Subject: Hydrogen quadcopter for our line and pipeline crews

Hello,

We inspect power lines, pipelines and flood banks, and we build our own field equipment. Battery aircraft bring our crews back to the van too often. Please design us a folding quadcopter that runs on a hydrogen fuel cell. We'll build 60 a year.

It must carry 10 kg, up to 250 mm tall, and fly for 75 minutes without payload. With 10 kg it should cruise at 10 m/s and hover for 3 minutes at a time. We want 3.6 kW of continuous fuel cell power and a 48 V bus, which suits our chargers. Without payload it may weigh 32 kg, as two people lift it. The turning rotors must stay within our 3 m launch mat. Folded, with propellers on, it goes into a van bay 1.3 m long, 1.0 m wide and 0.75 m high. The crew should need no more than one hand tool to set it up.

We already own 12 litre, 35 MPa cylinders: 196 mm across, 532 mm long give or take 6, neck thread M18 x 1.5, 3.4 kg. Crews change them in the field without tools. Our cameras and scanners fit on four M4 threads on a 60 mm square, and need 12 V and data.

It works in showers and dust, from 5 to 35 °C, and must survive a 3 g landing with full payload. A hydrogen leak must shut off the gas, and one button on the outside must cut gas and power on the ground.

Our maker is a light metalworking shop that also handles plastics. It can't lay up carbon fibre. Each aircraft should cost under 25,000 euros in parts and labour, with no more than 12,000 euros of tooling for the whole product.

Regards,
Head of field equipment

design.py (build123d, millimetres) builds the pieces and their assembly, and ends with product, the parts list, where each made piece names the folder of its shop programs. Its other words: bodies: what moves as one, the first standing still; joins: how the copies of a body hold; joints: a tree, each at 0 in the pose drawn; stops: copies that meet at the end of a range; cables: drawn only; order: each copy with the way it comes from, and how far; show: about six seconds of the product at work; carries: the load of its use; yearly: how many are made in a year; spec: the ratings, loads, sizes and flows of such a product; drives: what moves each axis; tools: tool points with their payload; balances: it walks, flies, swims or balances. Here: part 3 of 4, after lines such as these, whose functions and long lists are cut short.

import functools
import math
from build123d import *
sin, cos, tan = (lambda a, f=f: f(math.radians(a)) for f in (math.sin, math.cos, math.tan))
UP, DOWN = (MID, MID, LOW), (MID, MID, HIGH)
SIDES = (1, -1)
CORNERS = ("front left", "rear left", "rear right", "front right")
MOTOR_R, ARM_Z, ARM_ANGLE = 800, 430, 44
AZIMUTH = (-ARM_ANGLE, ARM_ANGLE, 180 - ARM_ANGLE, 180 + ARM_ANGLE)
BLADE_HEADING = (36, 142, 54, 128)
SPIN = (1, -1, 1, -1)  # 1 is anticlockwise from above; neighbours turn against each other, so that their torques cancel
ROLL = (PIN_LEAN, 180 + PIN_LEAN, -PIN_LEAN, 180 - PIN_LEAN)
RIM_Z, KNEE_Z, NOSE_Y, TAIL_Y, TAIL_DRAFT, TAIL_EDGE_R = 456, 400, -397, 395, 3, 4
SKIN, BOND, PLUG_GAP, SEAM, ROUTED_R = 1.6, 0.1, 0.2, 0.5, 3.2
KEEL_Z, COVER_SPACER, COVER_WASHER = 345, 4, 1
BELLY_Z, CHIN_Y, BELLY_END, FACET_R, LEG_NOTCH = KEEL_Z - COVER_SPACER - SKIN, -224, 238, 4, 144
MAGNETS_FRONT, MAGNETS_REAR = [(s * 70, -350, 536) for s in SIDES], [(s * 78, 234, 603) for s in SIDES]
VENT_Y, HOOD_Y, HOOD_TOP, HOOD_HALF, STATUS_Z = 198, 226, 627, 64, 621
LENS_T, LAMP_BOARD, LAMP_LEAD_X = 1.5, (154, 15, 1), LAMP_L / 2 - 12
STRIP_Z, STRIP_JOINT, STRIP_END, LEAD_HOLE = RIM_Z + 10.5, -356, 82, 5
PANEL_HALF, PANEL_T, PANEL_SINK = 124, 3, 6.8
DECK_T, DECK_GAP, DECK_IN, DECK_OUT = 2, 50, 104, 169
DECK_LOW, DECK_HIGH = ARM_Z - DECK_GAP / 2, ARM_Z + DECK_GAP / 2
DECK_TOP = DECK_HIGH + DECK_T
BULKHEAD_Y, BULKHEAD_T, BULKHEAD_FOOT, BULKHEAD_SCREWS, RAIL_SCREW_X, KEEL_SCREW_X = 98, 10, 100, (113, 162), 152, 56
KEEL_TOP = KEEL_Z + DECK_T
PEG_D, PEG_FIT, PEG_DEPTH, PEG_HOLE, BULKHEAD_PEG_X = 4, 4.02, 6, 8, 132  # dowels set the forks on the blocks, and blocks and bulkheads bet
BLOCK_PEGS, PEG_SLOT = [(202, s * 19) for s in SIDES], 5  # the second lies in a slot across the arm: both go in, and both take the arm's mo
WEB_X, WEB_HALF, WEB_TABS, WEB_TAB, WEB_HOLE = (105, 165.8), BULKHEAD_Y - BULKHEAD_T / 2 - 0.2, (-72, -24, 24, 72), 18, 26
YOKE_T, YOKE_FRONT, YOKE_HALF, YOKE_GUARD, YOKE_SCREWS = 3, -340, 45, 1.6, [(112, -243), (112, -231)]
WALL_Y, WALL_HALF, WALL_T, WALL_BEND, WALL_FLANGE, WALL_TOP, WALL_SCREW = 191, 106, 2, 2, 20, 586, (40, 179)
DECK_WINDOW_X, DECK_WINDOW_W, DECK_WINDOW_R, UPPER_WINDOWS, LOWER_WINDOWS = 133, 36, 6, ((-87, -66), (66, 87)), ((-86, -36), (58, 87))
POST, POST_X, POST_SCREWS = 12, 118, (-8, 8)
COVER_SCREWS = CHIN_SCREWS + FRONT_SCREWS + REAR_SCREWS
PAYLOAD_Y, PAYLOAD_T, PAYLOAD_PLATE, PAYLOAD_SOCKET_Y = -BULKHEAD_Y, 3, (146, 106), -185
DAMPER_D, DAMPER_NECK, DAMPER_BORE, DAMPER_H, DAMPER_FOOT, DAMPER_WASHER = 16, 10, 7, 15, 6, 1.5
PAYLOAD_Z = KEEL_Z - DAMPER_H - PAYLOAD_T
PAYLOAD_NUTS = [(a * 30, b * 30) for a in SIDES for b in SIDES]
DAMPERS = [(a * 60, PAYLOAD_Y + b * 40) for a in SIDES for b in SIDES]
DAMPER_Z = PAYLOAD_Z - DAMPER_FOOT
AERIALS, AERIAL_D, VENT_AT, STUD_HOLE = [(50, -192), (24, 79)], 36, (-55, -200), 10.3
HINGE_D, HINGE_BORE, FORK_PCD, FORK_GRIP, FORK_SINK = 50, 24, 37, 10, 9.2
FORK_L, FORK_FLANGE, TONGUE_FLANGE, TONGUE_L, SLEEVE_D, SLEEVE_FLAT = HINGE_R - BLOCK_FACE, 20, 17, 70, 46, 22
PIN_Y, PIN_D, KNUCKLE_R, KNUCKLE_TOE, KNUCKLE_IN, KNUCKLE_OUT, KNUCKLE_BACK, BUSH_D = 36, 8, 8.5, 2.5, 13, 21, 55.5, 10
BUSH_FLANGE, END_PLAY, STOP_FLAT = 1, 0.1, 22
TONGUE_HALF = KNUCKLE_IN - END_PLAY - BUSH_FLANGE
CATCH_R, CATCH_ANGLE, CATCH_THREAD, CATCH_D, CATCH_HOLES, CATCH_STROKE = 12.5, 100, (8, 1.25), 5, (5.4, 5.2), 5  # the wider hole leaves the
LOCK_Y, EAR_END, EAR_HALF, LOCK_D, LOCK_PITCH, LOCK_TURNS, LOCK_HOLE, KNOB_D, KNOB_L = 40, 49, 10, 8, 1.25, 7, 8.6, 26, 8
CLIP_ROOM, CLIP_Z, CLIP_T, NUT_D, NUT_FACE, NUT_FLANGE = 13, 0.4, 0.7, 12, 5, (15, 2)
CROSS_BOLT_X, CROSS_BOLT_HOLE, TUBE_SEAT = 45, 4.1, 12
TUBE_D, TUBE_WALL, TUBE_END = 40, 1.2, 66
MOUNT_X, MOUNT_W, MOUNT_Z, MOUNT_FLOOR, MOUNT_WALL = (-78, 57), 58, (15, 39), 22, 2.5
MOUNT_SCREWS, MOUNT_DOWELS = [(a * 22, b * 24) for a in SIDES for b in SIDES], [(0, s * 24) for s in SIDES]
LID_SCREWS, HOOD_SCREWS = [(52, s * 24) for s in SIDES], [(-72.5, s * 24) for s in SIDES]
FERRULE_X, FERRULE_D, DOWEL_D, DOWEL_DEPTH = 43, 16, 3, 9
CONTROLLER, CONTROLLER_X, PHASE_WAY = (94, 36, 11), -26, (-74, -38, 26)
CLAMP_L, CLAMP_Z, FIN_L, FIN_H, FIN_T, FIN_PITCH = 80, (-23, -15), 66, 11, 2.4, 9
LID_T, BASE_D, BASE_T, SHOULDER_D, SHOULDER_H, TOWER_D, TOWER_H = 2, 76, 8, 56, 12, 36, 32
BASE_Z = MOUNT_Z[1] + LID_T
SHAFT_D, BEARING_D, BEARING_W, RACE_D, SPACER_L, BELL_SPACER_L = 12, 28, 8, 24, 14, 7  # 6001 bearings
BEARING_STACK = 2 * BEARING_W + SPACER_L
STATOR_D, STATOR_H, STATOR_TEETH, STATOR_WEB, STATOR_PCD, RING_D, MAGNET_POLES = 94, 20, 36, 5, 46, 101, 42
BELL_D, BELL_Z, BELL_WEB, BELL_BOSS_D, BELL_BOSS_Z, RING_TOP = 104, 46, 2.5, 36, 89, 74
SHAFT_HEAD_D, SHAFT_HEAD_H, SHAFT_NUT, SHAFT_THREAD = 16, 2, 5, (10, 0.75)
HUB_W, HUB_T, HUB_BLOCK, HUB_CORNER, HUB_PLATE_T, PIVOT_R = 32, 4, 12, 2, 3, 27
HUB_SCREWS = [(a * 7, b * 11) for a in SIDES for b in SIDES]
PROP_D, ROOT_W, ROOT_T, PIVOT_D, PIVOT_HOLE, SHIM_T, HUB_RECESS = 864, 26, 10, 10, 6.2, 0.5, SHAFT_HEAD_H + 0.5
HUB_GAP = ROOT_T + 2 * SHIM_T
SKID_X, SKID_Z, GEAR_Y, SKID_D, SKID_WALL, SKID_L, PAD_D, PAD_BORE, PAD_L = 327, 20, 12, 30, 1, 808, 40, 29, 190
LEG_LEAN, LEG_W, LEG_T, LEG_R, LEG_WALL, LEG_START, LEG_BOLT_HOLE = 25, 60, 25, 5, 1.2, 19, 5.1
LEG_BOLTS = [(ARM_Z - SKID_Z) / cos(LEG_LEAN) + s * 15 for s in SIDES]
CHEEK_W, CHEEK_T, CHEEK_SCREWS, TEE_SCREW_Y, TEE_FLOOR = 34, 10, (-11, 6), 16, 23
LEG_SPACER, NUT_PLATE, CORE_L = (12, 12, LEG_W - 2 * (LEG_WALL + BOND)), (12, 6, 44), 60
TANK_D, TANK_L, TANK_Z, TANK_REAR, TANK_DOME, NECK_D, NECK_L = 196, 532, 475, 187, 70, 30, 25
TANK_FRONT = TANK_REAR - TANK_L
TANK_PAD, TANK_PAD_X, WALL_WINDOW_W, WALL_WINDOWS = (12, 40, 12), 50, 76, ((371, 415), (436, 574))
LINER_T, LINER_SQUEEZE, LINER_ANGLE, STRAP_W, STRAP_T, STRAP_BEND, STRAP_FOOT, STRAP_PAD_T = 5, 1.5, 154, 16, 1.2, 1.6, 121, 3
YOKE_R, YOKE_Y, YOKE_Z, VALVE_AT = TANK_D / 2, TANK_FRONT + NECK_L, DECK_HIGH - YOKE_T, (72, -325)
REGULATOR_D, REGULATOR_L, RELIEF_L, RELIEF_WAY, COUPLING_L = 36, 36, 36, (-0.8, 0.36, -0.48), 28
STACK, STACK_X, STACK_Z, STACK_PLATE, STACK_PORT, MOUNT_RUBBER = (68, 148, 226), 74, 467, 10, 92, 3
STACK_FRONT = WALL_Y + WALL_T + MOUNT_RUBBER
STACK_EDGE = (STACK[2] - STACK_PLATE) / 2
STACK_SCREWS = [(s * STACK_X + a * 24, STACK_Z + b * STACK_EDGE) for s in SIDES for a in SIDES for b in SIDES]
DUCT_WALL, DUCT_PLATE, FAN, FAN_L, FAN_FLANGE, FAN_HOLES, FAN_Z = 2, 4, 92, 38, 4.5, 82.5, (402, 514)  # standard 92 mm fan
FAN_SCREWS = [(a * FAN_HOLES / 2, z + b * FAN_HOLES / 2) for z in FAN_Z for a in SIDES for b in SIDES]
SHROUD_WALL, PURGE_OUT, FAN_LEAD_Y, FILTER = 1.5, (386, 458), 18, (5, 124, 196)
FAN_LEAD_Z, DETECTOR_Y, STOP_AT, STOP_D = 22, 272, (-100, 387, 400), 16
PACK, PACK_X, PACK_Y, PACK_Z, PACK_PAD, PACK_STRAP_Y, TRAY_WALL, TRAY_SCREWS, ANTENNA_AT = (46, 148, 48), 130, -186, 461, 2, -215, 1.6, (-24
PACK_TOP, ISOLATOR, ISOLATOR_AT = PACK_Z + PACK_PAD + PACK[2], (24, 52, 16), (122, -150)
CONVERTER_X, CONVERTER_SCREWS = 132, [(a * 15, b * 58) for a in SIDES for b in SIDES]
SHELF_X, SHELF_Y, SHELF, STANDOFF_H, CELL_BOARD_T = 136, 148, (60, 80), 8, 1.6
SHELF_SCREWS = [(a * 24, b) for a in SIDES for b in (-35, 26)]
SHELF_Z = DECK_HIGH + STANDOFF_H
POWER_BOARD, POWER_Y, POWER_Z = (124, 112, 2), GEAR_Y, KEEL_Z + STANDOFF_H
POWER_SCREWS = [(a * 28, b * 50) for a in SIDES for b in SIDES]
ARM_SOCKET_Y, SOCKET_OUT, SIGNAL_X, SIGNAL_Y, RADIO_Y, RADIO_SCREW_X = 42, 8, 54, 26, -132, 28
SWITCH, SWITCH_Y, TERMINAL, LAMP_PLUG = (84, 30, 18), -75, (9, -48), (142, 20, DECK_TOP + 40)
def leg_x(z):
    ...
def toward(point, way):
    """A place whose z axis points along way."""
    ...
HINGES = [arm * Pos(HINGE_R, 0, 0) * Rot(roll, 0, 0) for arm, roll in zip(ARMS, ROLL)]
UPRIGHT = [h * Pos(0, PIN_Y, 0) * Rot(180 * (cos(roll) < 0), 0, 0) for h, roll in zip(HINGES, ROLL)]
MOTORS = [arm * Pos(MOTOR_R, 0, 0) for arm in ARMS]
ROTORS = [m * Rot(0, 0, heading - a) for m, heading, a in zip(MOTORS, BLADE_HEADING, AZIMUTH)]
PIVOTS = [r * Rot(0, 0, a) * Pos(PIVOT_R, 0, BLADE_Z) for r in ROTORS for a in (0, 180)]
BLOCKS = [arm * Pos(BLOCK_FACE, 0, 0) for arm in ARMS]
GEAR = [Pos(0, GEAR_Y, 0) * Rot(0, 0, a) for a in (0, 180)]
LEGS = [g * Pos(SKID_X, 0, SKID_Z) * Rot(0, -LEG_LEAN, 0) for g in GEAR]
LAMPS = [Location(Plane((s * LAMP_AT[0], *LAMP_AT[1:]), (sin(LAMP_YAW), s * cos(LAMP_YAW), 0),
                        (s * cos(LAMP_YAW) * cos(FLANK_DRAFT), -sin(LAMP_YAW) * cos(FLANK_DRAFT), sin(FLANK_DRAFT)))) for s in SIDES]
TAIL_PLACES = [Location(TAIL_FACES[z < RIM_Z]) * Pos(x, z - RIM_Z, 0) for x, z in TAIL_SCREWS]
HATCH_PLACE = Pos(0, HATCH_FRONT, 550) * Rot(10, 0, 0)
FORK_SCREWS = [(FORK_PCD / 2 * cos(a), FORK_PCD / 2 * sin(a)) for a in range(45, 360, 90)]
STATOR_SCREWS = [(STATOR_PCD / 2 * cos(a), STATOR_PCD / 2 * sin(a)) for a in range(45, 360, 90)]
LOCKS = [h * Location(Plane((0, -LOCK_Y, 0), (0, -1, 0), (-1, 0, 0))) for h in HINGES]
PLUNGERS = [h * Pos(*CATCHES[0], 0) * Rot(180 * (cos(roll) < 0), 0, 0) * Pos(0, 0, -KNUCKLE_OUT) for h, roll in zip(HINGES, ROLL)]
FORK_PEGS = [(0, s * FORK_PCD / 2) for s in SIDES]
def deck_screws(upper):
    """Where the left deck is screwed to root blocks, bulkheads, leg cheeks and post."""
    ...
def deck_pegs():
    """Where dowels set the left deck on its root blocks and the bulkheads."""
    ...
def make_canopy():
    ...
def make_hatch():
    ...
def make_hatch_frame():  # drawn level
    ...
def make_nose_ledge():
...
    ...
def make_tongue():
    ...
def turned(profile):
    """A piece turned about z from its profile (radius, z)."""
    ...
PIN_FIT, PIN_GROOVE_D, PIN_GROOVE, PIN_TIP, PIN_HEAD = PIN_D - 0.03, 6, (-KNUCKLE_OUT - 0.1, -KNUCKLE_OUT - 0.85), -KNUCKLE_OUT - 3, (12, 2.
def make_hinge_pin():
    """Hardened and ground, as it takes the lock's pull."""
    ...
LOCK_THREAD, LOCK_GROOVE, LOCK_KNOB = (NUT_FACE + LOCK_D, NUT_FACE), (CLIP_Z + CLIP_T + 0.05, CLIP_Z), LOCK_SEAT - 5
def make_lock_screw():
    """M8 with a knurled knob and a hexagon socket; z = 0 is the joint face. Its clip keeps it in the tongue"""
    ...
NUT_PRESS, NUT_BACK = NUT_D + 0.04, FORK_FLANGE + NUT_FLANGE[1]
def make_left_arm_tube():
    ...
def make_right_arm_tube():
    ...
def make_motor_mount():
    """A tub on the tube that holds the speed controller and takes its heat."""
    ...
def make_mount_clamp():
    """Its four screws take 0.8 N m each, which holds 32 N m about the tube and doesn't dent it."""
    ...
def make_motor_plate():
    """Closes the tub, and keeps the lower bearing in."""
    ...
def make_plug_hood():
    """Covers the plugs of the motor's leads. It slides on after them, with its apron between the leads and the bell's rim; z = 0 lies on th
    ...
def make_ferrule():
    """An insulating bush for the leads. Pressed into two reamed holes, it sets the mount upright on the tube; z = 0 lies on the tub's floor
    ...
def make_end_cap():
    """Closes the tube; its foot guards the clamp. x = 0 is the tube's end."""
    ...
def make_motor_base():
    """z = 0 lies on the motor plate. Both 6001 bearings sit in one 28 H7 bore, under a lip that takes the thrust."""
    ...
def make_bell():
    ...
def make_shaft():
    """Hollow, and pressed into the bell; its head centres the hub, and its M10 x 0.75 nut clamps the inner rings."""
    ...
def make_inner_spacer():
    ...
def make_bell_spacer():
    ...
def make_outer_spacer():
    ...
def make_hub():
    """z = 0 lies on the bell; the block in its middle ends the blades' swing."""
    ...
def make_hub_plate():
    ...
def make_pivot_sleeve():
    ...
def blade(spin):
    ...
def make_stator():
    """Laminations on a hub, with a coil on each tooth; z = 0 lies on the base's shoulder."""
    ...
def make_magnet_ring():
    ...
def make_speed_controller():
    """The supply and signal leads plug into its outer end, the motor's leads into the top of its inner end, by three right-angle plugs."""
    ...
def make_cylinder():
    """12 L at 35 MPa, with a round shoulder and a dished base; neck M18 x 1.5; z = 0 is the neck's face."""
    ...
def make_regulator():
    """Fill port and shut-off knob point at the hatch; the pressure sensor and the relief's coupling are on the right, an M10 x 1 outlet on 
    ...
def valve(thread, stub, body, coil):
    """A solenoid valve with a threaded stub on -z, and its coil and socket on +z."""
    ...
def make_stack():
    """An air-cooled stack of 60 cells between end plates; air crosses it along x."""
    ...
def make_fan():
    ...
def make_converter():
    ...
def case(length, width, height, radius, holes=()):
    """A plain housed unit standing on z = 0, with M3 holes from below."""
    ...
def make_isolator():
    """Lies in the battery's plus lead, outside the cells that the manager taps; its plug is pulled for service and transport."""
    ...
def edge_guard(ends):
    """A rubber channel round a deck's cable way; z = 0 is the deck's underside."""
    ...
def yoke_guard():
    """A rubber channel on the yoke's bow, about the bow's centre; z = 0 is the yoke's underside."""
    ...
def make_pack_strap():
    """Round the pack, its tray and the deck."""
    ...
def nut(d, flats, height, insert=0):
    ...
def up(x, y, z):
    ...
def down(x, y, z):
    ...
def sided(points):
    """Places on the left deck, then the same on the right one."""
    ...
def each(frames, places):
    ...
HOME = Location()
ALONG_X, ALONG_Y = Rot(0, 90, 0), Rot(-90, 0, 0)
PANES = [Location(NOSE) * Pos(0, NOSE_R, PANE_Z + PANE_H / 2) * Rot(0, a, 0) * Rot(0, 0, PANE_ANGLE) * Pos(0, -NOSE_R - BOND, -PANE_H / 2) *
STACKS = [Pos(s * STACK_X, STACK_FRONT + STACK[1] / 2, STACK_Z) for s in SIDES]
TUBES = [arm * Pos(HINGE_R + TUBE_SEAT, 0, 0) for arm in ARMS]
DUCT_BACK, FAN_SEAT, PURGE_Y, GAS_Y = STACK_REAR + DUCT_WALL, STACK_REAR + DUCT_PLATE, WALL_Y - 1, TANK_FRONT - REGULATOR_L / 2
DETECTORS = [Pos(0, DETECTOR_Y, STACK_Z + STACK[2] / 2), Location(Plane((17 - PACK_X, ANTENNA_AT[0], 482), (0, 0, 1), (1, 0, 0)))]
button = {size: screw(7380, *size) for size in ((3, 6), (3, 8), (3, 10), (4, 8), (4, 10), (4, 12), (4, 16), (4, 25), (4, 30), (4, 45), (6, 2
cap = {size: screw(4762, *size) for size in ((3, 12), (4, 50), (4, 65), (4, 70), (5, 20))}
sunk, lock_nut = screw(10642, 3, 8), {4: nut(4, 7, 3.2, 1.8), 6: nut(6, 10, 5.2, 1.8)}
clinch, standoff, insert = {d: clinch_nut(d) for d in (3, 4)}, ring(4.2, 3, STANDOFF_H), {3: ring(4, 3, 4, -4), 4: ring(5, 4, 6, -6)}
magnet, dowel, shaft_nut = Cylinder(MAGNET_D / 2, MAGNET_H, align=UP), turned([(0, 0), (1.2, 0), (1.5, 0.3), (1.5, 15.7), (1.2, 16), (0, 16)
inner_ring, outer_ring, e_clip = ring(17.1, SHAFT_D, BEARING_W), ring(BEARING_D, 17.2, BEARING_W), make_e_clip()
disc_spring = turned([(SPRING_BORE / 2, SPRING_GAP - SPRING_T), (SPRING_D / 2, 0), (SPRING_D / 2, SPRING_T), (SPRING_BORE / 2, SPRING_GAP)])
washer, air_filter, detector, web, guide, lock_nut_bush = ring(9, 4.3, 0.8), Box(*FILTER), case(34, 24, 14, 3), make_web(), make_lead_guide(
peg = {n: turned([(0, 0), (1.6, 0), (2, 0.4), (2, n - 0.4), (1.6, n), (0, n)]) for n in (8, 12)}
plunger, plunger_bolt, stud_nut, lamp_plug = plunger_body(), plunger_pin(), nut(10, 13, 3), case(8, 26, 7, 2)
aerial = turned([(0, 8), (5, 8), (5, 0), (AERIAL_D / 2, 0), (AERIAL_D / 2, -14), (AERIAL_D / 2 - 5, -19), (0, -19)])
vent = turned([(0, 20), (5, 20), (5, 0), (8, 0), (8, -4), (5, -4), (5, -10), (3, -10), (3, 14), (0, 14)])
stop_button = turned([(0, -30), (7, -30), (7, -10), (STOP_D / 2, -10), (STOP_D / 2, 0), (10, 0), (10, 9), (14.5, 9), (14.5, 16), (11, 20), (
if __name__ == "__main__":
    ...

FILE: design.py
    coupling = turned([(0, -8), (5, -8), (5, 0), (7, 0), (7, 8), (9, 8), (9, 20), (5, 22), (5, COUPLING_L), (0, COUPLING_L)])
    upper_guard, front_guard, rear_guard = (edge_guard(ends) for ends in (UPPER_WINDOWS[0], *LOWER_WINDOWS))
    leg_spacer, nut_plate, skid_core, strap_pad = make_leg_spacer(), make_nut_plate(), make_skid_core(), make_strap_pad()
    bush = turned([(4.02, BUSH_FLANGE), (8, BUSH_FLANGE), (8, 0), (BUSH_D / 2 + 0.02, 0), (BUSH_D / 2 + 0.02, -9.5), (BUSH_D / 2 - 0.2, -10), (4.02, -10)])
    shim, cover_spacer, cover_washer = ring(20, PIVOT_D + 0.2, SHIM_T), ring(12, 3.2, COVER_SPACER), ring(7, 2.9, COVER_WASHER)
    grommet = turned([(2.1, 2), (5, 2), (5, 0), (3.5, 0), (3.5, -WALL_T), (5, -WALL_T), (5, -WALL_T - MOUNT_RUBBER), (2.1, -WALL_T - MOUNT_RUBBER)])
    damper = turned([(DAMPER_BORE / 2, 0), (DAMPER_D / 2, 0), (DAMPER_D / 2, DAMPER_FOOT), (DAMPER_NECK / 2, DAMPER_FOOT), (DAMPER_NECK / 2, DAMPER_FOOT + PAYLOAD_T), (DAMPER_BORE / 2, DAMPER_FOOT + PAYLOAD_T)])
    damper_cap, damper_sleeve, damper_washer = ring(DAMPER_D, DAMPER_BORE, DAMPER_H), ring(DAMPER_BORE, 4.2, KEEL_Z - DAMPER_Z), ring(DAMPER_D, 4.3, DAMPER_WASHER)
    plug = turned([(0, 0), (SKID_D / 2, 0), (SKID_D / 2, -2), (SKID_D / 2 - SKID_WALL + 0.3, -2), (SKID_D / 2 - SKID_WALL + 0.3, -14), (12, -14), (12, -2), (0, -2)])
    led = turned([(0, 0), (2.9, 0), (2.9, 1), (2.5, 1), (2.5, 6.1), (2, 7.6), (1, 8.4), (0, 8.6)]) + Box(3, 0.5, 4, align=DOWN)
    antenna = turned([(0, 0), (16, 0), (16, 8), (13, 12), (0, 12)])

    pane, side_panel, lens, lamp_board = make_nose_pane(), make_side_panel(), make_lens(), make_lamp_board()
    lower_deck, upper_deck, bulkhead, post, strap, liner = make_lower_deck(), make_upper_deck(), make_bulkhead(), make_post(), cam_strap(), make_liner()
    left_block, right_block, left_tube, right_tube = make_left_root_block(), make_right_root_block(), make_left_arm_tube(), make_right_arm_tube()
    leg, cheek, tee, skid, sleeve = make_leg(), make_leg_cheek(), make_skid_tee(), make_skid(), make_skid_sleeve()
    fork, tongue, pin, lock_screw = make_fork(), make_tongue(), make_hinge_pin(), make_lock_screw()
    mount, clamp, motor_plate, hood, ferrule, end_cap = make_motor_mount(), make_mount_clamp(), make_motor_plate(), make_plug_hood(), make_ferrule(), make_end_cap()
    base, bell, shaft, stator, magnet_ring, controller = make_motor_base(), make_bell(), make_shaft(), make_stator(), make_magnet_ring(), make_speed_controller()
    inner_spacer, outer_spacer, bell_spacer = make_inner_spacer(), make_outer_spacer(), make_bell_spacer()
    hub, hub_plate, pivot_sleeve, blades = make_hub(), make_hub_plate(), make_pivot_sleeve(), {s: blade(s) for s in SIDES}
    stack, fan, converter, purge_valve = make_stack(), make_fan(), make_converter(), valve(8, 6, 18, 16)
    tray, pack, pack_pad, pack_strap = make_pack_tray(), case(*PACK, 3), plate(44, 140, PACK_PAD), make_pack_strap()
    bearings = each(MOTORS, [up(0, 0, BASE_Z), up(0, 0, BASE_Z + BEARING_W + SPACER_L)])
    skid_ends = each(LEGS, [toward((0, s * SKID_L / 2, 0), (0, s, 0)) for s in SIDES])
    gear_bolts = each(LEGS, [Pos(0, 0, z) * ALONG_Y for z in LEG_BOLTS])
    hub_top = BELL_BOSS_Z + HUB_T + HUB_GAP
    assembly = Compound(children=[
        # the shell and its lights
        HOME * make_canopy(),  # Canopy-1
        HOME * make_hatch(),  # Hatch-1
        HATCH_PLACE * make_hatch_frame(),  # Hatch frame-1
        HOME * make_roof_panel(),  # Roof panel-1
        HOME * make_nose_ledge(),  # Nose ledge-1
        HOME * make_tail_cover(),  # Tail cover-1
        HOME * make_tail_ledge(),  # Tail ledge-1
        HOME * make_tail_pan(),  # Tail pan-1
        HOME * make_front_belly(),  # Front belly-1
        HOME * make_rear_belly(),  # Rear belly-1
        HOME * make_chin(),  # Chin-1
        up(0, 0, RIM_Z) * make_chin_rim(),  # Chin rim-1
        HOME * make_left_rail(),  # Left rail-1
        HOME * make_right_rail(),  # Right rail-1
        *[Location(Plane((s * DECK_OUT, 0, ARM_Z - 2), (0, s, 0), (s, 0, 0))) * side_panel for s in SIDES],  # Side panel
        *[place * pane for place in PANES],  # Nose pane
        HOME * make_left_bezel(),  # Left bezel-1
        HOME * make_right_bezel(),  # Right bezel-1
        *[place * up(0, 0, -LENS_T) * lens for place in LAMPS],  # Lens
        *[place * Rot(0, 0, 90 - 90 * s) * up(0, 0, -LENS_T - 2 - LAMP_BOARD[2]) * lamp_board for place, s in zip(LAMPS, SIDES)],  # Lamp board
        HOME * light_strip((-200, 200), (NOSE_Y - 10, STRIP_JOINT), (STRIP_Z - 6, STRIP_Z + 6)),  # Nose light strip-1
        HOME * light_strip((100, 200), (STRIP_JOINT + SEAM, STRIP_END), (STRIP_Z - 3.5, STRIP_Z + 3.5)),  # Left light strip-1
        HOME * light_strip((-200, -100), (STRIP_JOINT + SEAM, STRIP_END), (STRIP_Z - 3.5, STRIP_Z + 3.5)),  # Right light strip-1
        toward((0, HOOD_Y + 6, STATUS_Z), (0, -1, 0)) * led,  # Status light-1
        *[up(*at) * magnet for at in MAGNETS_FRONT + MAGNETS_REAR],  # Hatch magnet
        *[down(*at) * magnet for at in MAGNETS_FRONT + MAGNETS_REAR],  # Shell magnet
        *[up(s * RAIL_SCREW_X, e * BULKHEAD_Y, DECK_TOP + 10) * insert[4] for s in SIDES for e in SIDES],  # Rail insert
        *[down(s * RAIL_SCREW_X, e * BULKHEAD_Y, DECK_LOW - DECK_T) * cap[4, 65] for s in SIDES for e in SIDES],  # Canopy screw
        *[up(x, y, BELLY_Z + SKIN) * cover_spacer for x, y in COVER_SCREWS],  # Cover spacer
        *[down(x, y, BELLY_Z) * cover_washer for x, y in COVER_SCREWS],  # Cover washer
        *[down(x, y, BELLY_Z - COVER_WASHER) * button[3, 10] for x, y in COVER_SCREWS],  # Cover screw
        *[place * cover_washer for place in TAIL_PLACES],  # Tail washer
        *[place * up(0, 0, COVER_WASHER) * button[3, 8] for place in TAIL_PLACES],  # Tail screw
        *[toward((s * (DECK_OUT + PANEL_T), e * BULKHEAD_Y, ARM_Z), (s, 0, 0)) * sunk for s in SIDES for e in SIDES],  # Panel screw
        # the centre frame
        up(0, 0, KEEL_Z) * make_keel(),  # Keel-1
        *[Pos(0, s * BULKHEAD_Y, 0) * Rot(90, 0, 0) * bulkhead for s in SIDES],  # Bulkhead
        *[Pos(0, 0, DECK_LOW - DECK_T / 2) * Rot(0, a, 0) * up(0, 0, -DECK_T / 2) * lower_deck for a in (0, 180)],  # Lower deck
        *[Pos(0, 0, DECK_HIGH + DECK_T / 2) * Rot(0, a, 0) * up(0, 0, -DECK_T / 2) * upper_deck for a in (0, 180)],  # Upper deck
        *[up(s * DECK_WINDOW_X, sum(ends) / 2, DECK_HIGH) * upper_guard for s in SIDES for ends in UPPER_WINDOWS],  # Upper edge guard
        *[up(s * DECK_WINDOW_X, sum(LOWER_WINDOWS[0]) / 2, DECK_LOW - DECK_T) * front_guard for s in SIDES],  # Front edge guard
        *[up(s * DECK_WINDOW_X, sum(LOWER_WINDOWS[1]) / 2, DECK_LOW - DECK_T) * rear_guard for s in SIDES],  # Rear edge guard
        *[place * left_block for place in BLOCKS[:2]],  # Left root block
        *[place * right_block for place in BLOCKS[2:]],  # Right root block
        *[up(s * POST_X, WALL_Y - POST / 2, ARM_Z) * post for s in SIDES],  # Post
        *[Location(Plane((x - DECK_T / 2, 0, ARM_Z), (0, 1, 0), (1, 0, 0))) * web for x, _ in sided([(x, 0) for x in WEB_X])],  # Side web
        *[up(x, y, DECK_LOW - DECK_T) * peg[8] for x, y in sided(deck_pegs())],  # Lower deck dowel
        *[down(x, y, DECK_TOP) * peg[8] for x, y in sided(deck_pegs())],  # Upper deck dowel
        up(0, 0, YOKE_Z) * make_yoke(),  # Cylinder yoke-1
        up(0, YOKE_Y + YOKE_R, YOKE_Z) * yoke_guard(),  # Yoke guard-1
        *[up(x, y, DECK_TOP) * button[4, 12] for x, y in sided(YOKE_SCREWS)],  # Yoke screw
        *[down(x, y, YOKE_Z) * lock_nut[4] for x, y in sided(YOKE_SCREWS)],  # Yoke nut
        HOME * make_stack_wall(),  # Stack wall-1
        *[Pos(s * TANK_PAD_X, WALL_Y - TANK_PAD[2], TANK_Z) * ALONG_Y * plate(*TANK_PAD) for s in SIDES],  # Cylinder pad
        *[down(x, y, DECK_LOW - DECK_T) * button[4, 8] for x, y in sided(deck_screws(False))],  # Lower deck screw
        *[up(x, y, DECK_TOP) * button[4, 8] for x, y in sided(deck_screws(True))],  # Upper deck screw
        *[down(s * KEEL_SCREW_X, e * BULKHEAD_Y, KEEL_Z) * button[4, 8] for s in SIDES for e in SIDES],  # Keel screw
        *[down(s * WALL_SCREW[0], WALL_SCREW[1], KEEL_Z) * button[4, 8] for s in SIDES],  # Wall foot screw
        *[up(s * WALL_SCREW[0], WALL_SCREW[1], KEEL_TOP + WALL_T) * clinch[4] for s in SIDES],  # Wall nut
        *[toward((s * POST_X, WALL_Y + WALL_T, ARM_Z + z), (0, 1, 0)) * button[4, 10] for s in SIDES for z in POST_SCREWS],  # Wall screw
        *[up(x, y, KEEL_TOP) * clinch[3] for x, y in COVER_SCREWS],  # Cover nut
        *[up(x, y, KEEL_TOP) * clinch[4] for x, y in DAMPERS],  # Damper nut
        *[up(x, y, DAMPER_Z) * damper for x, y in DAMPERS],  # Payload damper
        *[up(x, y, KEEL_Z - DAMPER_H) * damper_cap for x, y in DAMPERS],  # Damper cap
        *[up(x, y, DAMPER_Z) * damper_sleeve for x, y in DAMPERS],  # Damper sleeve
        *[down(x, y, DAMPER_Z) * damper_washer for x, y in DAMPERS],  # Damper washer
        up(0, PAYLOAD_Y, PAYLOAD_Z) * make_payload_plate(),  # Payload plate-1
        *[up(x, PAYLOAD_Y + y, PAYLOAD_Z + PAYLOAD_T) * clinch[4] for x, y in PAYLOAD_NUTS],  # Payload nut
        *[down(x, y, DAMPER_Z - DAMPER_WASHER) * button[4, 30] for x, y in DAMPERS],  # Payload screw
        up(0, PAYLOAD_SOCKET_Y, KEEL_Z) * turned([(0, 10), (6, 10), (6, 0), (8, 0), (8, -12), (5, -12), (5, -3), (0, -3)]),  # Payload socket-1
        up(0, PAYLOAD_SOCKET_Y, KEEL_TOP) * nut(12, 15, 3),  # Socket nut-1
        # the landing gear
        *[place * leg for place in LEGS],  # Leg
        *[g * Pos(leg_x(ARM_Z), s * (LEG_W + CHEEK_T) / 2, ARM_Z) * Rot(90, 0, 0) * cheek for g in GEAR for s in SIDES],  # Leg cheek
        *[place * leg_spacer for place in gear_bolts],  # Leg spacer
        *[place * cap[5, 20] for place in each(gear_bolts, [up(0, 0, LEG_W / 2 + CHEEK_T), down(0, 0, -LEG_W / 2 - CHEEK_T)])],  # Leg screw
        *[place * tee for place in LEGS],  # Skid tee
        *[place * skid for place in LEGS],  # Skid
        *[place * down(0, s * TEE_SCREW_Y, -SKID_D / 2) * button[4, 45] for place in LEGS for s in SIDES],  # Skid bolt
        *[place * up(0, 0, TEE_FLOOR + NUT_PLATE[1] / 2) * ALONG_Y * nut_plate for place in LEGS],  # Nut plate
        *[place * skid_core for place in LEGS],  # Skid core
        *[place * up(0, 0, 2 - PAD_L) * sleeve for place in skid_ends],  # Skid sleeve
        *[place * up(0, 0, 2) * plug for place in skid_ends],  # Skid plug
        # the arm folds
        *[place * fork for place in HINGES],  # Fork
        *[place * cap[5, 20] for place in each(HINGES, [Pos(FORK_GRIP - FORK_L, y, z) * ALONG_X for y, z in FORK_SCREWS])],  # Fork screw
        *[place * peg[12] for place in each(HINGES, [Pos(-FORK_L - PEG_DEPTH, y, z) * ALONG_X for y, z in FORK_PEGS])],  # Fork dowel
        *[place * guide for place in each(HINGES, [toward((-s * 0.5, 0, 0), (-s, 0, 0)) for s in SIDES])],  # Lead guide
        *[place * plunger for place in PLUNGERS],  # Fold plunger
        *[place * plunger_bolt for place in PLUNGERS],  # Plunger pin
        *[place * tongue for place in HINGES],  # Tongue
        *[place * bush for place in each(UPRIGHT, [up(0, 0, TONGUE_HALF), down(0, 0, -TONGUE_HALF)])],  # Hinge bush
        *[place * down(0, 0, -TONGUE_FLANGE) * disc_spring for place in LOCKS],  # Disc spring
        *[place * pin for place in UPRIGHT],  # Hinge pin
        *[place * up(0, 0, PIN_GROOVE[1] + 0.025) * Rot(0, 0, 180) * e_clip for place in UPRIGHT],  # Pin clip
        *[place * lock_screw for place in LOCKS],  # Lock screw
        *[place * up(0, 0, CLIP_Z) * Rot(0, 0, 180) * e_clip for place in LOCKS],  # Lock clip
        *[place * lock_nut_bush for place in LOCKS],  # Lock nut
        *[place * left_tube for place in TUBES[:2]],  # Left arm tube
        *[place * right_tube for place in TUBES[2:]],  # Right arm tube
        *[h * Rot(180 * (cos(roll) < 0), 0, 0) * up(CROSS_BOLT_X, 0, SLEEVE_FLAT) * cap[4, 50] for h, roll in zip(HINGES, ROLL)],  # Cross bolt
        *[h * Rot(180 * (cos(roll) < 0), 0, 0) * down(CROSS_BOLT_X, 0, -SLEEVE_FLAT) * lock_nut[4] for h, roll in zip(HINGES, ROLL)],  # Cross nut
        # the drives
        *[m * mount for m in MOTORS],  # Motor mount
        *[m * clamp for m in MOTORS],  # Mount clamp
        *[m * down(x, y, CLAMP_Z[0]) * cap[4, 70] for m in MOTORS for x, y in MOUNT_SCREWS],  # Clamp screw
        *[m * up(x, y, BASE_Z - 10) * dowel for m in MOTORS for x, y in MOUNT_DOWELS],  # Motor dowel
        *[m * up(FERRULE_X, 0, MOUNT_FLOOR) * ferrule for m in MOTORS],  # Ferrule
        *[m * up(CONTROLLER_X, 0, MOUNT_FLOOR) * controller for m in MOTORS],  # Speed controller
        *[m * up(0, 0, MOUNT_Z[1]) * motor_plate for m in MOTORS],  # Motor plate
        *[m * up(x, y, BASE_Z) * button[3, 8] for m in MOTORS for x, y in LID_SCREWS],  # Plate screw
        *[m * up(0, 0, BASE_Z) * hood for m in MOTORS],  # Plug hood
        *[m * up(x, y, BASE_Z + 4) * cap[3, 12] for m in MOTORS for x, y in HOOD_SCREWS],  # Hood screw
        *[m * up(TUBE_END, 0, 0) * end_cap for m in MOTORS],  # End cap
        *[m * up(0, 0, BASE_Z) * base for m in MOTORS],  # Motor base
        *[place * outer_ring for place in bearings],  # Bearing outer ring
        *[place * inner_ring for place in bearings],  # Bearing inner ring
        *[m * up(0, 0, BASE_Z + BEARING_W) * outer_spacer for m in MOTORS],  # Outer spacer
        *[m * up(0, 0, BASE_Z + BEARING_W) * inner_spacer for m in MOTORS],  # Inner spacer
        *[m * up(0, 0, BASE_Z + BEARING_STACK) * bell_spacer for m in MOTORS],  # Bell spacer
        *[m * up(0, 0, BASE_Z + SHOULDER_H) * stator for m in MOTORS],  # Stator
        *[m * up(x, y, BASE_Z + SHOULDER_H + STATOR_WEB) * cap[3, 12] for m in MOTORS for x, y in STATOR_SCREWS],  # Stator screw
        *[r * up(0, 0, RING_TOP - STATOR_H - 2) * magnet_ring for r in ROTORS],  # Magnet ring
        *[r * bell for r in ROTORS],  # Bell
        *[r * shaft for r in ROTORS],  # Shaft
        *[r * down(0, 0, BASE_Z) * shaft_nut for r in ROTORS],  # Shaft nut
        # the propellers
        *[r * up(0, 0, BELL_BOSS_Z) * hub for r in ROTORS],  # Hub
        *[r * up(0, 0, hub_top) * hub_plate for r in ROTORS],  # Hub plate
        *[r * up(x, y, hub_top + HUB_PLATE_T) * button[4, 25] for r in ROTORS for x, y in HUB_SCREWS],  # Hub screw
        *[place * up(0, 0, -HUB_GAP / 2) * pivot_sleeve for place in PIVOTS],  # Pivot sleeve
        *[place * shim for place in each(PIVOTS, [up(0, 0, -HUB_GAP / 2), up(0, 0, ROOT_T / 2)])],  # Blade shim
        *[place * up(0, 0, HUB_GAP / 2 + HUB_PLATE_T) * button[6, 25] for place in PIVOTS],  # Blade bolt
        *[place * down(0, 0, -HUB_GAP / 2 - HUB_T) * lock_nut[6] for place in PIVOTS],  # Blade nut
        *[place * blades[-1] for k, place in enumerate(PIVOTS) if SPIN[k // 2] < 0],  # Clockwise blade
        *[place * blades[1] for k, place in enumerate(PIVOTS) if SPIN[k // 2] > 0],  # Anticlockwise blade
        # the power plant
        Pos(0, TANK_FRONT, TANK_Z) * ALONG_Y * make_cylinder(),  # Hydrogen cylinder-1
        up(0, TANK_FRONT, TANK_Z) * make_regulator(),  # Regulator-1
        Pos(20, GAS_Y, TANK_Z) * ALONG_X * coupling,  # Gas coupling-1
        up(*VALVE_AT, DECK_HIGH) * valve(10, 8, 24, 26),  # Supply valve-1
        down(*VALVE_AT, YOKE_Z) * stud_nut,  # Valve nut-1
        up(*VENT_AT, KEEL_Z) * vent,  # Relief vent-1
        *[up(x, y, KEEL_TOP) * stud_nut for x, y in (VENT_AT, *AERIALS)],  # Keel nut
        *[Pos(0, s * BULKHEAD_Y, TANK_Z) * ALONG_Y * Rot(0, 0, 90 - LINER_ANGLE / 2) * liner for s in SIDES],  # Saddle liner
        *[up(0, s * BULKHEAD_Y, DECK_TOP) * strap for s in SIDES],  # Cylinder strap
        *[up(s * BULKHEAD_SCREWS[0], e * BULKHEAD_Y, DECK_TOP + STRAP_T) * strap_pad for s in SIDES for e in SIDES],  # Strap pad
        *[up(s * BULKHEAD_SCREWS[0], e * BULKHEAD_Y, DECK_TOP + STRAP_T + STRAP_PAD_T) * button[4, 12] for s in SIDES for e in SIDES],  # Strap screw
        *[place * stack for place in STACKS],  # Fuel cell stack
        *[toward((x, WALL_Y, z), (0, -1, 0)) * grommet for x, z in STACK_SCREWS],  # Stack mount
        *[toward((x, WALL_Y - 2, z), (0, -1, 0)) * washer for x, z in STACK_SCREWS],  # Stack washer
        *[toward((x, WALL_Y - 2.8, z), (0, -1, 0)) * button[4, 16] for x, z in STACK_SCREWS],  # Stack screw
        *[place * Pos(s * (STACK[0] + FILTER[0]) / 2, 0, 0) * air_filter for place, s in zip(STACKS, SIDES)],  # Air filter
        *[toward((s * STACK_X, PURGE_Y, STACK_Z - STACK_PORT), (0, -1, 0)) * purge_valve for s in SIDES],  # Purge valve
        HOME * make_duct(),  # Duct-1
        *[toward((s * STACK_X, DUCT_BACK, STACK_Z + e * STACK_EDGE), (0, 1, 0)) * button[4, 10] for s in SIDES for e in SIDES],  # Duct screw
        *[Pos(x, FAN_SEAT, z) * ALONG_Y * insert[3] for x, z in FAN_SCREWS],  # Fan insert
        *[place * up(0, 0, -SKIN) * insert[3] for place in TAIL_PLACES],  # Tail insert
        *[Pos(0, FAN_SEAT, z) * ALONG_Y * fan for z in FAN_Z],  # Fan
        *[Pos(x, FAN_SEAT + FAN_FLANGE, z) * ALONG_Y * button[3, 8] for x, z in FAN_SCREWS],  # Fan screw
        *[place * detector for place in DETECTORS],  # Hydrogen detector
        # the electrics
        *[up(s * CONVERTER_X, 0, DECK_TOP) * converter for s in SIDES],  # Converter
        *[up(x, y, DECK_TOP + 3) * button[3, 8] for x, y in sided([(CONVERTER_X + x, y) for x, y in CONVERTER_SCREWS])],  # Converter screw
        *[down(x, y, DECK_HIGH) * clinch[3] for x, y in sided([(CONVERTER_X + x, y) for x, y in CONVERTER_SCREWS] + [(PACK_X, y) for y in TRAY_SCREWS])],  # Deck nut
        *[up(s * PACK_X, 0, 0) * tray for s in SIDES],  # Pack tray
        *[up(s * PACK_X, y, PACK_Z - 2) * button[3, 6] for s in SIDES for y in TRAY_SCREWS],  # Tray screw
        *[up(s * PACK_X, PACK_Y, PACK_Z) * pack_pad for s in SIDES],  # Pack pad
        *[up(s * PACK_X, PACK_Y, PACK_Z + PACK_PAD) * pack for s in SIDES],  # Buffer pack
        *[up(s * PACK_X, PACK_STRAP_Y, 0) * pack_strap for s in SIDES],  # Pack strap
        up(*ISOLATOR_AT, PACK_TOP) * make_isolator(),  # Isolator-1
        *[up(s * PACK_X, *ANTENNA_AT) * antenna for s in SIDES],  # Satellite antenna
        *[up(x, y, DECK_HIGH) * standoff for x, y in sided([(SHELF_X + x, SHELF_Y + y) for x, y in SHELF_SCREWS])],  # Deck standoff
        up(SHELF_X, SHELF_Y, SHELF_Z) * make_avionics_shelf(),  # Avionics shelf-1
        up(SHELF_X, SHELF_Y - 4, SHELF_Z + DECK_T) * plate(38, 52, 4, 3),  # Damping pad-1
        up(SHELF_X, SHELF_Y - 4, SHELF_Z + DECK_T + 4) * case(40, 54, 20, 3),  # Flight controller-1
        up(-SHELF_X, SHELF_Y, SHELF_Z) * make_cell_board(),  # Fuel cell board-1
        *[up(s * SHELF_X + x, SHELF_Y + y, SHELF_Z + t) * button[3, 6] for s, t in zip(SIDES, (DECK_T, CELL_BOARD_T)) for x, y in SHELF_SCREWS],  # Shelf screw

        *[up(x, POWER_Y + y, KEEL_Z) * standoff for x, y in POWER_SCREWS],  # Keel standoff
        up(0, POWER_Y, POWER_Z) * make_power_board(),  # Power board-1
        *[up(x, POWER_Y + y, POWER_Z + POWER_BOARD[2]) * button[3, 6] for x, y in POWER_SCREWS],  # Board screw
        up(0, RADIO_Y, KEEL_TOP) * case(72, 50, 18, 4, [(s * RADIO_SCREW_X, 0) for s in SIDES]),  # Radio-1
        *[down(s * RADIO_SCREW_X, RADIO_Y, KEEL_Z) * button[3, 6] for s in SIDES],  # Radio screw
        *[up(x, y, KEEL_Z) * aerial for x, y in AERIALS],  # Radio antenna
        up(0, SWITCH_Y, KEEL_TOP) * case(*SWITCH, 3, [(s * RADIO_SCREW_X, 0) for s in SIDES]),  # Battery manager-1
        *[down(s * RADIO_SCREW_X, SWITCH_Y, KEEL_Z) * button[3, 6] for s in SIDES],  # Manager screw
        Pos(STOP_AT) * ALONG_Y * stop_button,  # Stop button-1
        Pos(STOP_AT) * ALONG_Y * down(0, 0, -DUCT_WALL) * nut(STOP_D, 19, 3),  # Button nut-1
        *[up(s * LAMP_PLUG[0], *LAMP_PLUG[1:]) * lamp_plug for s in SIDES],  # Lamp plug
    ])


# ---- The product
BLACK, WHITE, DARK, CYAN, STEEL = "black anodised", "white paint", "black plastic", "#19f0e8 plastic", "blackened steel"
ALLOY, STRONG, STAINLESS, HARD = "aluminium 6061-T6", "aluminium 7075-T6", "stainless steel 303", "stainless steel 420"


def made(folder, material, finish, **more):
    return {"folder": folder, "material": material, "finish": finish, **more}


def thread(male, d, pitch, start, end):
    return {"male": male, "d": d, "pitch": pitch, "from": list(start), "to": list(end)}


def unit(name, grams, finish, material="ABS", **more):
    return {"bought": name, "grams": grams, "finish": finish, "material": material, **more}


MOTOR_KIT = "frameless outrunner motor 9420, 110 rpm/V, 48 V 1.8 kW rated, 10 N m peak"
PLUNGER = "spring index plunger M8, hardened pin 5 mm, stroke 5 mm, with rest position"
PIECES = {
    "Canopy": made("canopy", "ASA", "white plastic"), "Hatch": made("hatch", "ASA", "#2c2c2e plastic"),
    "Hatch frame": made("hatch_frame", "PA12", DARK), "Roof panel": made("roof_panel", "PA12", "#2c2c2e paint"),
    "Nose ledge": made("nose_ledge", "PA12", DARK), "Tail ledge": made("tail_ledge", "PA12", DARK),
    "Tail cover": made("tail_cover", "ASA", "white plastic"), "Tail pan": made("tail_pan", "ASA", "white plastic"), "Rear belly": made("rear_belly", "ASA", "white plastic"),
    "Front belly": made("front_belly", "ASA", "#2c2c2e plastic"), "Chin": made("chin", "ASA", "#2c2c2e plastic"), "Chin rim": made("chin_rim", "ASA", DARK),
    "Left rail": made("left_rail", "PA12", DARK), "Right rail": made("right_rail", "PA12", DARK),
    "Side panel": made("side_panel", "ASA", "white plastic"), "Nose pane": made("nose_pane", "PC", "#dcdcde plastic"),
    "Left bezel": made("left_bezel", "PA12", DARK), "Right bezel": made("right_bezel", "PA12", DARK),
    "Lens": made("lens", "acrylic", CYAN), "Lamp board": made("lamp_board", "FR4", "white plastic"),
    "Keel": made("keel", ALLOY, BLACK), "Upper deck": made("upper_deck", ALLOY, BLACK),  # soft enough for clinch nuts
    "Lower deck": made("lower_deck", STRONG, BLACK), "Bulkhead": made("bulkhead", STRONG, BLACK),
    "Side web": made("side_web", ALLOY, BLACK), "Cylinder yoke": made("cylinder_yoke", STRONG, BLACK),
    "Left root block": made("left_root_block", STRONG, BLACK), "Right root block": made("right_root_block", STRONG, BLACK),
    "Post": made("post", ALLOY, BLACK), "Stack wall": made("stack_wall", "aluminium 5052-H32", "aluminium"),
    "Payload plate": made("payload_plate", ALLOY, BLACK),
    "Leg": made("leg", ALLOY, BLACK), "Leg cheek": made("leg_cheek", STRONG, BLACK), "Skid tee": made("skid_tee", "PA12", DARK),
    "Leg spacer": made("leg_spacer", ALLOY, "aluminium"), "Nut plate": made("nut_plate", ALLOY, "aluminium"), "Skid core": made("skid_core", "PA12", "grey plastic"),
    "Skid": made("skid", STRONG, BLACK), "Skid sleeve": made("skid_sleeve", "foam", "black rubber"),
    "Fork": made("fork", STRONG, BLACK), "Tongue": made("tongue", STRONG, BLACK), "Lead guide": made("lead_guide", "PA12", DARK),
    "Hinge pin": made("hinge_pin", HARD, "stainless steel"),
    "Lock screw": made("lock_screw", HARD, STEEL, threads=[thread(True, LOCK_D, LOCK_PITCH, (0, 0, LOCK_THREAD[0]), (0, 0, LOCK_THREAD[1]))]),
    "Lock nut": made("lock_nut", STAINLESS, "stainless steel", threads=[thread(False, LOCK_D, LOCK_PITCH, (0, 0, NUT_FACE), (0, 0, NUT_BACK))]),
    "Left arm tube": made("left_arm_tube", STRONG, BLACK), "Right arm tube": made("right_arm_tube", STRONG, BLACK),
    "Motor mount": made("motor_mount", ALLOY, BLACK), "Mount clamp": made("mount_clamp", ALLOY, BLACK), "Motor plate": made("motor_plate", ALLOY, BLACK),
    "Ferrule": made("ferrule", "acetal (POM)", DARK), "Plug hood": made("plug_hood", "PA12", DARK), "End cap": made("end_cap", "PA12", DARK),
    "Motor base": made("motor_base", ALLOY, BLACK), "Bell": made("bell", STRONG, BLACK), "Shaft": made("shaft", HARD, "stainless steel"),
    "Outer spacer": made("outer_spacer", STRONG, "aluminium"), "Inner spacer": made("inner_spacer", STAINLESS, "stainless steel"),
    "Bell spacer": made("bell_spacer", STAINLESS, "stainless steel"),
    "Hub": made("hub", STRONG, BLACK), "Hub plate": made("hub_plate", STRONG, BLACK), "Pivot sleeve": made("pivot_sleeve", STAINLESS, "stainless steel"),
    "Saddle liner": made("saddle_liner", "foam", "black rubber"),  # self-adhesive closed-cell EPDM sponge
    "Strap pad": made("strap_pad", ALLOY, "aluminium"),
    "Duct": made("duct", "PA12", "grey plastic"), "Pack tray": made("pack_tray", "PA12", "grey plastic"), "Avionics shelf": made("avionics_shelf", ALLOY, BLACK),
    "Fuel cell board": made("fuel_cell_board", "FR4", "green plastic"), "Power board": made("power_board", "FR4", "green plastic"),

    "Stator": unit(MOTOR_KIT, 420, "copper", "copper"), "Magnet ring": unit(MOTOR_KIT, 135, "steel", "steel"),
    "Speed controller": unit("potted field-oriented speed controller 18-63 V, 80 A rated, 150 A peak, with current limit and CAN telemetry", 110, "#303848 plastic"),
    "Clockwise blade": unit("carbon folding propeller blade 34 x 11 in, clockwise", 85, "#68686a plastic", "carbon fibre"),
    "Anticlockwise blade": unit("carbon folding propeller blade 34 x 11 in, anticlockwise", 85, "#68686a plastic", "carbon fibre"),
    "Hydrogen cylinder": unit("carbon-wrapped hydrogen cylinder 12 L 35 MPa", 3400, "#34383c paint", "carbon fibre", threads=[thread(False, 18, 1.5, (0, 0, 0), (0, 0, NECK_L))]),
    "Regulator": unit("hydrogen regulator 40 MPa to 70 kPa with shut-off valve, fill port, pressure sensor, and a thermal relief and a 120 kPa outlet relief valve on one port with a valveless hand coupling", 200, "aluminium", "aluminium",
                      threads=[thread(True, 18, 1.5, (0, 0, 0), (0, 16, 0)), thread(False, 10, 1, (20, -REGULATOR_L / 2, 0), (10, -REGULATOR_L / 2, 0))]),
    "Gas coupling": unit("self-sealing hydrogen quick coupling M10 x 1, for 6 mm hose", 30, "stainless steel", "stainless steel", threads=[thread(True, 10, 1, (0, 0, 0), (0, 0, -8))]),
    "Relief vent": unit("bulkhead vent M10 x 1 with blow-off cap, for 6 mm braided hose", 14, "stainless steel", "stainless steel", threads=[thread(True, 10, 1, (0, 0, 0), (0, 0, 12))]),
    **dict.fromkeys(("Valve nut", "Keel nut"), unit("panel nut M10 x 1", 1.7, "nickel", "brass", threads=[thread(False, 10, 1, (0, 0, 0), (0, 0, 3))])),
    "Cylinder strap": unit("non-slip webbing strap 16 mm with cam buckle and eyelets, 1.5 kN", 25, DARK, "webbing", flexible=True),
    "Cylinder pad": unit("adhesive EPDM sponge pad 12 x 40 x 12", 1, "black rubber", "foam"),
    "Yoke guard": unit("adhesive rubber edge channel for 3 mm sheet", 1.2, "black rubber", "rubber"),
    "Supply valve": unit("normally closed hydrogen solenoid valve 12 V 2 W, two outlets", 70, "stainless steel", "stainless steel", threads=[thread(True, 10, 1, (0, 0, 0), (0, 0, -8))]),
    "Purge valve": unit("normally closed purge solenoid valve 12 V 1.5 W", 35, "stainless steel", "stainless steel", threads=[thread(True, 8, 1, (0, 0, 0), (0, 0, -6))]),
    "Fuel cell stack": unit("air-cooled PEM fuel cell stack 1.8 kW 39-60 V with thermistor and voltage tap", 1850, "#8e9296 paint", "titanium", threads=[
        *[thread(False, 4, 0.7, (x, -STACK[1] / 2, s * STACK_EDGE), (x, 10 - STACK[1] / 2, s * STACK_EDGE)) for s in SIDES for x in (-24, 24)],
        *[thread(False, 4, 0.7, (0, STACK[1] / 2, s * STACK_EDGE), (0, STACK[1] / 2 - 10, s * STACK_EDGE)) for s in SIDES],
        thread(False, 8, 1, (0, PURGE_Y - STACK_FRONT - STACK[1] / 2, -STACK_PORT), (0, PURGE_Y + 8 - STACK_FRONT - STACK[1] / 2, -STACK_PORT))]),
    "Fan": unit("fan 92 x 38, 48 V 58 W, 5.7 m3/min, 1000 Pa, with PWM input and tacho", 250, DARK, "PBT"), "Hydrogen detector": unit("hydrogen leak detector 5 V 0.2 W", 15, "#d8b020 plastic"),
    "Converter": unit("fuel cell hybrid converter 39-80 V to 48 V, 2 kW, with charge limit, output fuse, enable input and CAN", 330, "aluminium", "aluminium"),
    "Buffer pack": unit("lithium polymer pack 6S 22.2 V 5.2 Ah 40C with protection, thermistor and balance lead", 740, "#2850a0 plastic"),
    "Battery manager": unit("potted 12S battery manager 150 A with solid-state main switch, precharge, shunt, balancer, two thermistor inputs, key input and CAN", 130, "aluminium", "aluminium",
                            threads=[thread(False, 3, 0.5, (s * RADIO_SCREW_X, 0, 0), (s * RADIO_SCREW_X, 0, 6)) for s in SIDES]),
    "Stop button": unit("latching mushroom stop button 16 mm, two break contacts, 60 V 1 A", 22, "#c0281e plastic", "PA6", threads=[thread(True, STOP_D, 1, (0, 0, 0), (0, 0, -10))]),
    "Button nut": unit("panel nut M16 x 1", 0.5, DARK, "PA6", threads=[thread(False, STOP_D, 1, (0, 0, 0), (0, 0, 3))]),
    "Lamp plug": unit("keyed in-line plug, 2 poles, 3 A, with adhesive holder", 2, DARK, "PA6"),
    "Isolator": unit("anti-spark battery isolating plug with 125 A 58 V fuse, hook-and-loop base", 45, "#e8c020 plastic", "PA6"),
    "Air filter": unit("open-cell foam air filter 124 x 196 x 5", 4, "black rubber", "foam"),
    **dict.fromkeys(("Upper edge guard", "Front edge guard", "Rear edge guard"), unit("adhesive rubber grommet strip for 2 mm sheet", 1, "black rubber", "rubber")),
    "Fold plunger": unit(PLUNGER, 4, STEEL, "steel", threads=[thread(True, *CATCH_THREAD, (0, 0, 0), (0, 0, KNUCKLE_OUT - KNUCKLE_IN))]), "Plunger pin": unit(PLUNGER, 6, STEEL, "steel"),
    "Pack strap": unit("hook-and-loop strap 20 x 300", 6, "#b02020 plastic", "webbing", flexible=True),
    "Satellite antenna": unit("RTK satellite antenna 32 mm, adhesive base", 25, "white plastic"),
    "Flight controller": unit("flight controller 5 V 3 W with two supply inputs, CAN, triple inertial unit, barometer, compass and RTK receiver", 70, "#e07818 plastic"),
    "Damping pad": unit("adhesive damping foam pad 38 x 52 x 4", 2, "grey rubber", "foam"),
    "Radio": unit("data and video radio 12 V 8 W with Ethernet and two antenna sockets", 85, "aluminium", "aluminium", threads=[thread(False, 3, 0.5, (s * RADIO_SCREW_X, 0, 0), (s * RADIO_SCREW_X, 0, 6)) for s in SIDES]),
    "Radio antenna": unit("low-profile antenna 2.4 GHz, 36 mm, stud M10 x 1", 20, DARK, threads=[thread(True, 10, 1, (0, 0, 0), (0, 0, 8))]),
    "Payload socket": unit("panel socket M12 x 1, 8 poles", 12, "nickel", "brass", threads=[thread(True, 12, 1, (0, 0, 0), (0, 0, 10))]),
    "Socket nut": unit("panel nut M12 x 1", 2, "nickel", "brass", threads=[thread(False, 12, 1, (0, 0, 0), (0, 0, 3))]),
    "Payload damper": unit("rubber isolator bush 16 x 6, neck 10 x 3, bore 7", 1.3, "black rubber", "rubber"), "Damper cap": unit("rubber isolator ring 16 x 15, bore 7", 2.9, "black rubber", "rubber"),
    "Damper sleeve": unit("aluminium spacer sleeve 4.2 x 7 x 24", 1.6, "aluminium", "aluminium"), "Damper washer": unit("large washer 4.3 x 16 x 1.5", 2.2, "stainless steel", "stainless steel"),
    "Stack mount": unit("rubber grommet mount M4 with its spacer sleeve, for a 7 mm hole", 1, "black rubber", "rubber"),
    "Nose light strip": unit("adhesive silicone LED strip 12 x 2, cyan, 12 V 2 W", 9, CYAN, "silicone"),
    "Left light strip": unit("adhesive silicone LED strip 7 x 2, cyan, 12 V 2 W", 8, CYAN, "silicone"),
    "Right light strip": unit("adhesive silicone LED strip 7 x 2, cyan, 12 V 2 W", 8, CYAN, "silicone"),
    "Status light": {"bought": "LED 5", "finish": "#19f0a0 plastic"},
    **dict.fromkeys(("Cover washer", "Tail washer"), unit("self-retaining rubber washer M3 x 7 x 1", 0.05, "black rubber", "rubber")),
    "Disc spring": unit("disc spring DIN 6796 M8, 18 x 8.4 x 2, 2.6 free, 4500 N at 2.45", 3.1, "stainless steel", "stainless spring steel 301"),
    "Shaft nut": unit("self-locking bearing locknut M10 x 0.75 with nylon insert", 5, "stainless steel", "stainless steel", threads=[thread(False, *SHAFT_THREAD, (0, 0, 0), (0, 0, SHAFT_NUT))]),
    "Pack pad": unit("adhesive foam pad 44 x 140 x 2", 1, "grey rubber", "foam"),
    "Skid plug": unit("ribbed rubber tube plug 30 mm", 4, "black rubber", "rubber"), "Cover spacer": unit("plastic spacer 3.2 x 12 x 4", 0.45, DARK),
    "Hinge bush": unit("flanged bronze bush 8 x 10 x 10, run dry", 3.7, "bronze", "phosphor bronze"), "Blade shim": unit("PTFE shim washer 10 x 20 x 0.5", 0.3, "white plastic", "PTFE"),
    "Panel screw": {"bought": "ISO10642 M3x8", "finish": WHITE},
    **{name: {"bought": size, "finish": STEEL} for name, size in {
        "Fork screw": "ISO4762 M5x20", "Cross bolt": "ISO4762 M4x50", "Cross nut": "ISO10511 M4", "Clamp screw": "ISO4762 M4x70", "Plate screw": "ISO7380 M3x8", "Hood screw": "ISO4762 M3x12",
        "Hub screw": "ISO7380 M4x25", "Blade bolt": "ISO7380 M6x25", "Blade nut": "ISO7040 M6", "Skid bolt": "ISO7380 M4x45", "Lower deck screw": "ISO7380 M4x8", "Pin clip": "DIN6799 6",
        "Lock clip": "DIN6799 6"}.items()},
    **{name: {"bought": size} for name, size in {
        "Hatch magnet": "MAGNET 10x3", "Shell magnet": "MAGNET 10x3", "Rail insert": "INSERT M4x6", "Canopy screw": "ISO4762 M4x65", "Cover screw": "ISO7380 M3x10", "Tail screw": "ISO7380 M3x8",
        "Upper deck screw": "ISO7380 M4x8", "Keel screw": "ISO7380 M4x8", "Wall foot screw": "ISO7380 M4x8", "Wall nut": "CLINCH M4", "Wall screw": "ISO7380 M4x10", "Cover nut": "CLINCH M3",
        "Damper nut": "CLINCH M4", "Payload screw": "ISO7380 M4x30", "Payload nut": "CLINCH M4", "Leg screw": "ISO4762 M5x20", "Stack washer": "ISO7089 M4",
        "Motor dowel": "ISO2338 3x16", "Bearing outer ring": "BEARING 6001", "Bearing inner ring": "BEARING 6001", "Stator screw": "ISO4762 M3x12",
        "Strap screw": "ISO7380 M4x12", "Stack screw": "ISO7380 M4x16", "Duct screw": "ISO7380 M4x10", "Fan insert": "INSERT M3x4", "Tail insert": "INSERT M3x4", "Fan screw": "ISO7380 M3x8",
        "Converter screw": "ISO7380 M3x8", "Deck nut": "CLINCH M3", "Tray screw": "ISO7380 M3x6", "Deck standoff": "STANDOFF M3x8", "Shelf screw": "ISO7380 M3x6",
        "Keel standoff": "STANDOFF M3x8", "Board screw": "ISO7380 M3x6", "Radio screw": "ISO7380 M3x6", "Manager screw": "ISO7380 M3x6",
        "Lower deck dowel": "ISO2338 4x8", "Upper deck dowel": "ISO2338 4x8", "Fork dowel": "ISO2338 4x12", "Yoke screw": "ISO7380 M4x12", "Yoke nut": "ISO10511 M4"}.items()}}


def some(name, count=1, lot=0):
    """The names of the lot-th set of count copies."""
    return [f"{name}-{lot * count + n + 1}" for n in range(count)]


def one(name, k=0):
    return f"{name}-{k + 1}"


def at(frame, *point):
    return [round(v, 3) for v in (frame * Pos(*point)).position]


def way(frame, *direction):
    return [round(v, 6) for v in (frame * Pos(*direction)).position - frame.position]


def put(copies, source=(0, 0, 1), travel=30, **more):
    return {"put": [copies] if isinstance(copies, str) else copies, "from": list(source), "travel": travel, **more}


def group(name, steps, source=(0, 0, 1), travel=30, **more):
    return [{"group": name, "steps": steps}, put("@" + name, source, travel, **more)]


def tube(k):
    return one(("Left", "Right")[k // 2] + " arm tube", k % 2)


def root(k):
    return one(("Left", "Right")[k // 2] + " root block", k % 2)


def blade_copy(k, n):
    return one("Anticlockwise blade" if SPIN[k] > 0 else "Clockwise blade", k // 2 * 2 + n)


ABOVE, BELOW, AHEAD, BEHIND = (0, 0, 1), (0, 0, -1), (0, -1, 0), (0, 1, 0)
BODIES, JOINTS, STOPS, DRIVES, JOINS = {"frame": ["Keel-1"]}, [], [], [], []
UNLOCKED, BLADE_FOLD = 360 * LOCK_TURNS, 86
PEG_HOSTS = [host for blocks in (some("Left root block", 2), some("Right root block", 2)[::-1]) for host in (*[b for b in blocks for _ in BLOCK_PEGS], *some("Bulkhead", 2))]


def stowed(k):
    """A rotor turned across its arm with its blades folded along it, the arm unlocked and its plunger pulled."""
    corner, turn = CORNERS[k], BLADE_FOLD if "front" in CORNERS[k] else -BLADE_FOLD
    return {f"{corner} rotor": (AZIMUTH[k] + 90 - BLADE_HEADING[k]) % 360, f"{corner} blade 1": turn, f"{corner} blade 2": -turn, f"{corner} lock": UNLOCKED, f"{corner} catch": CATCH_STROKE}
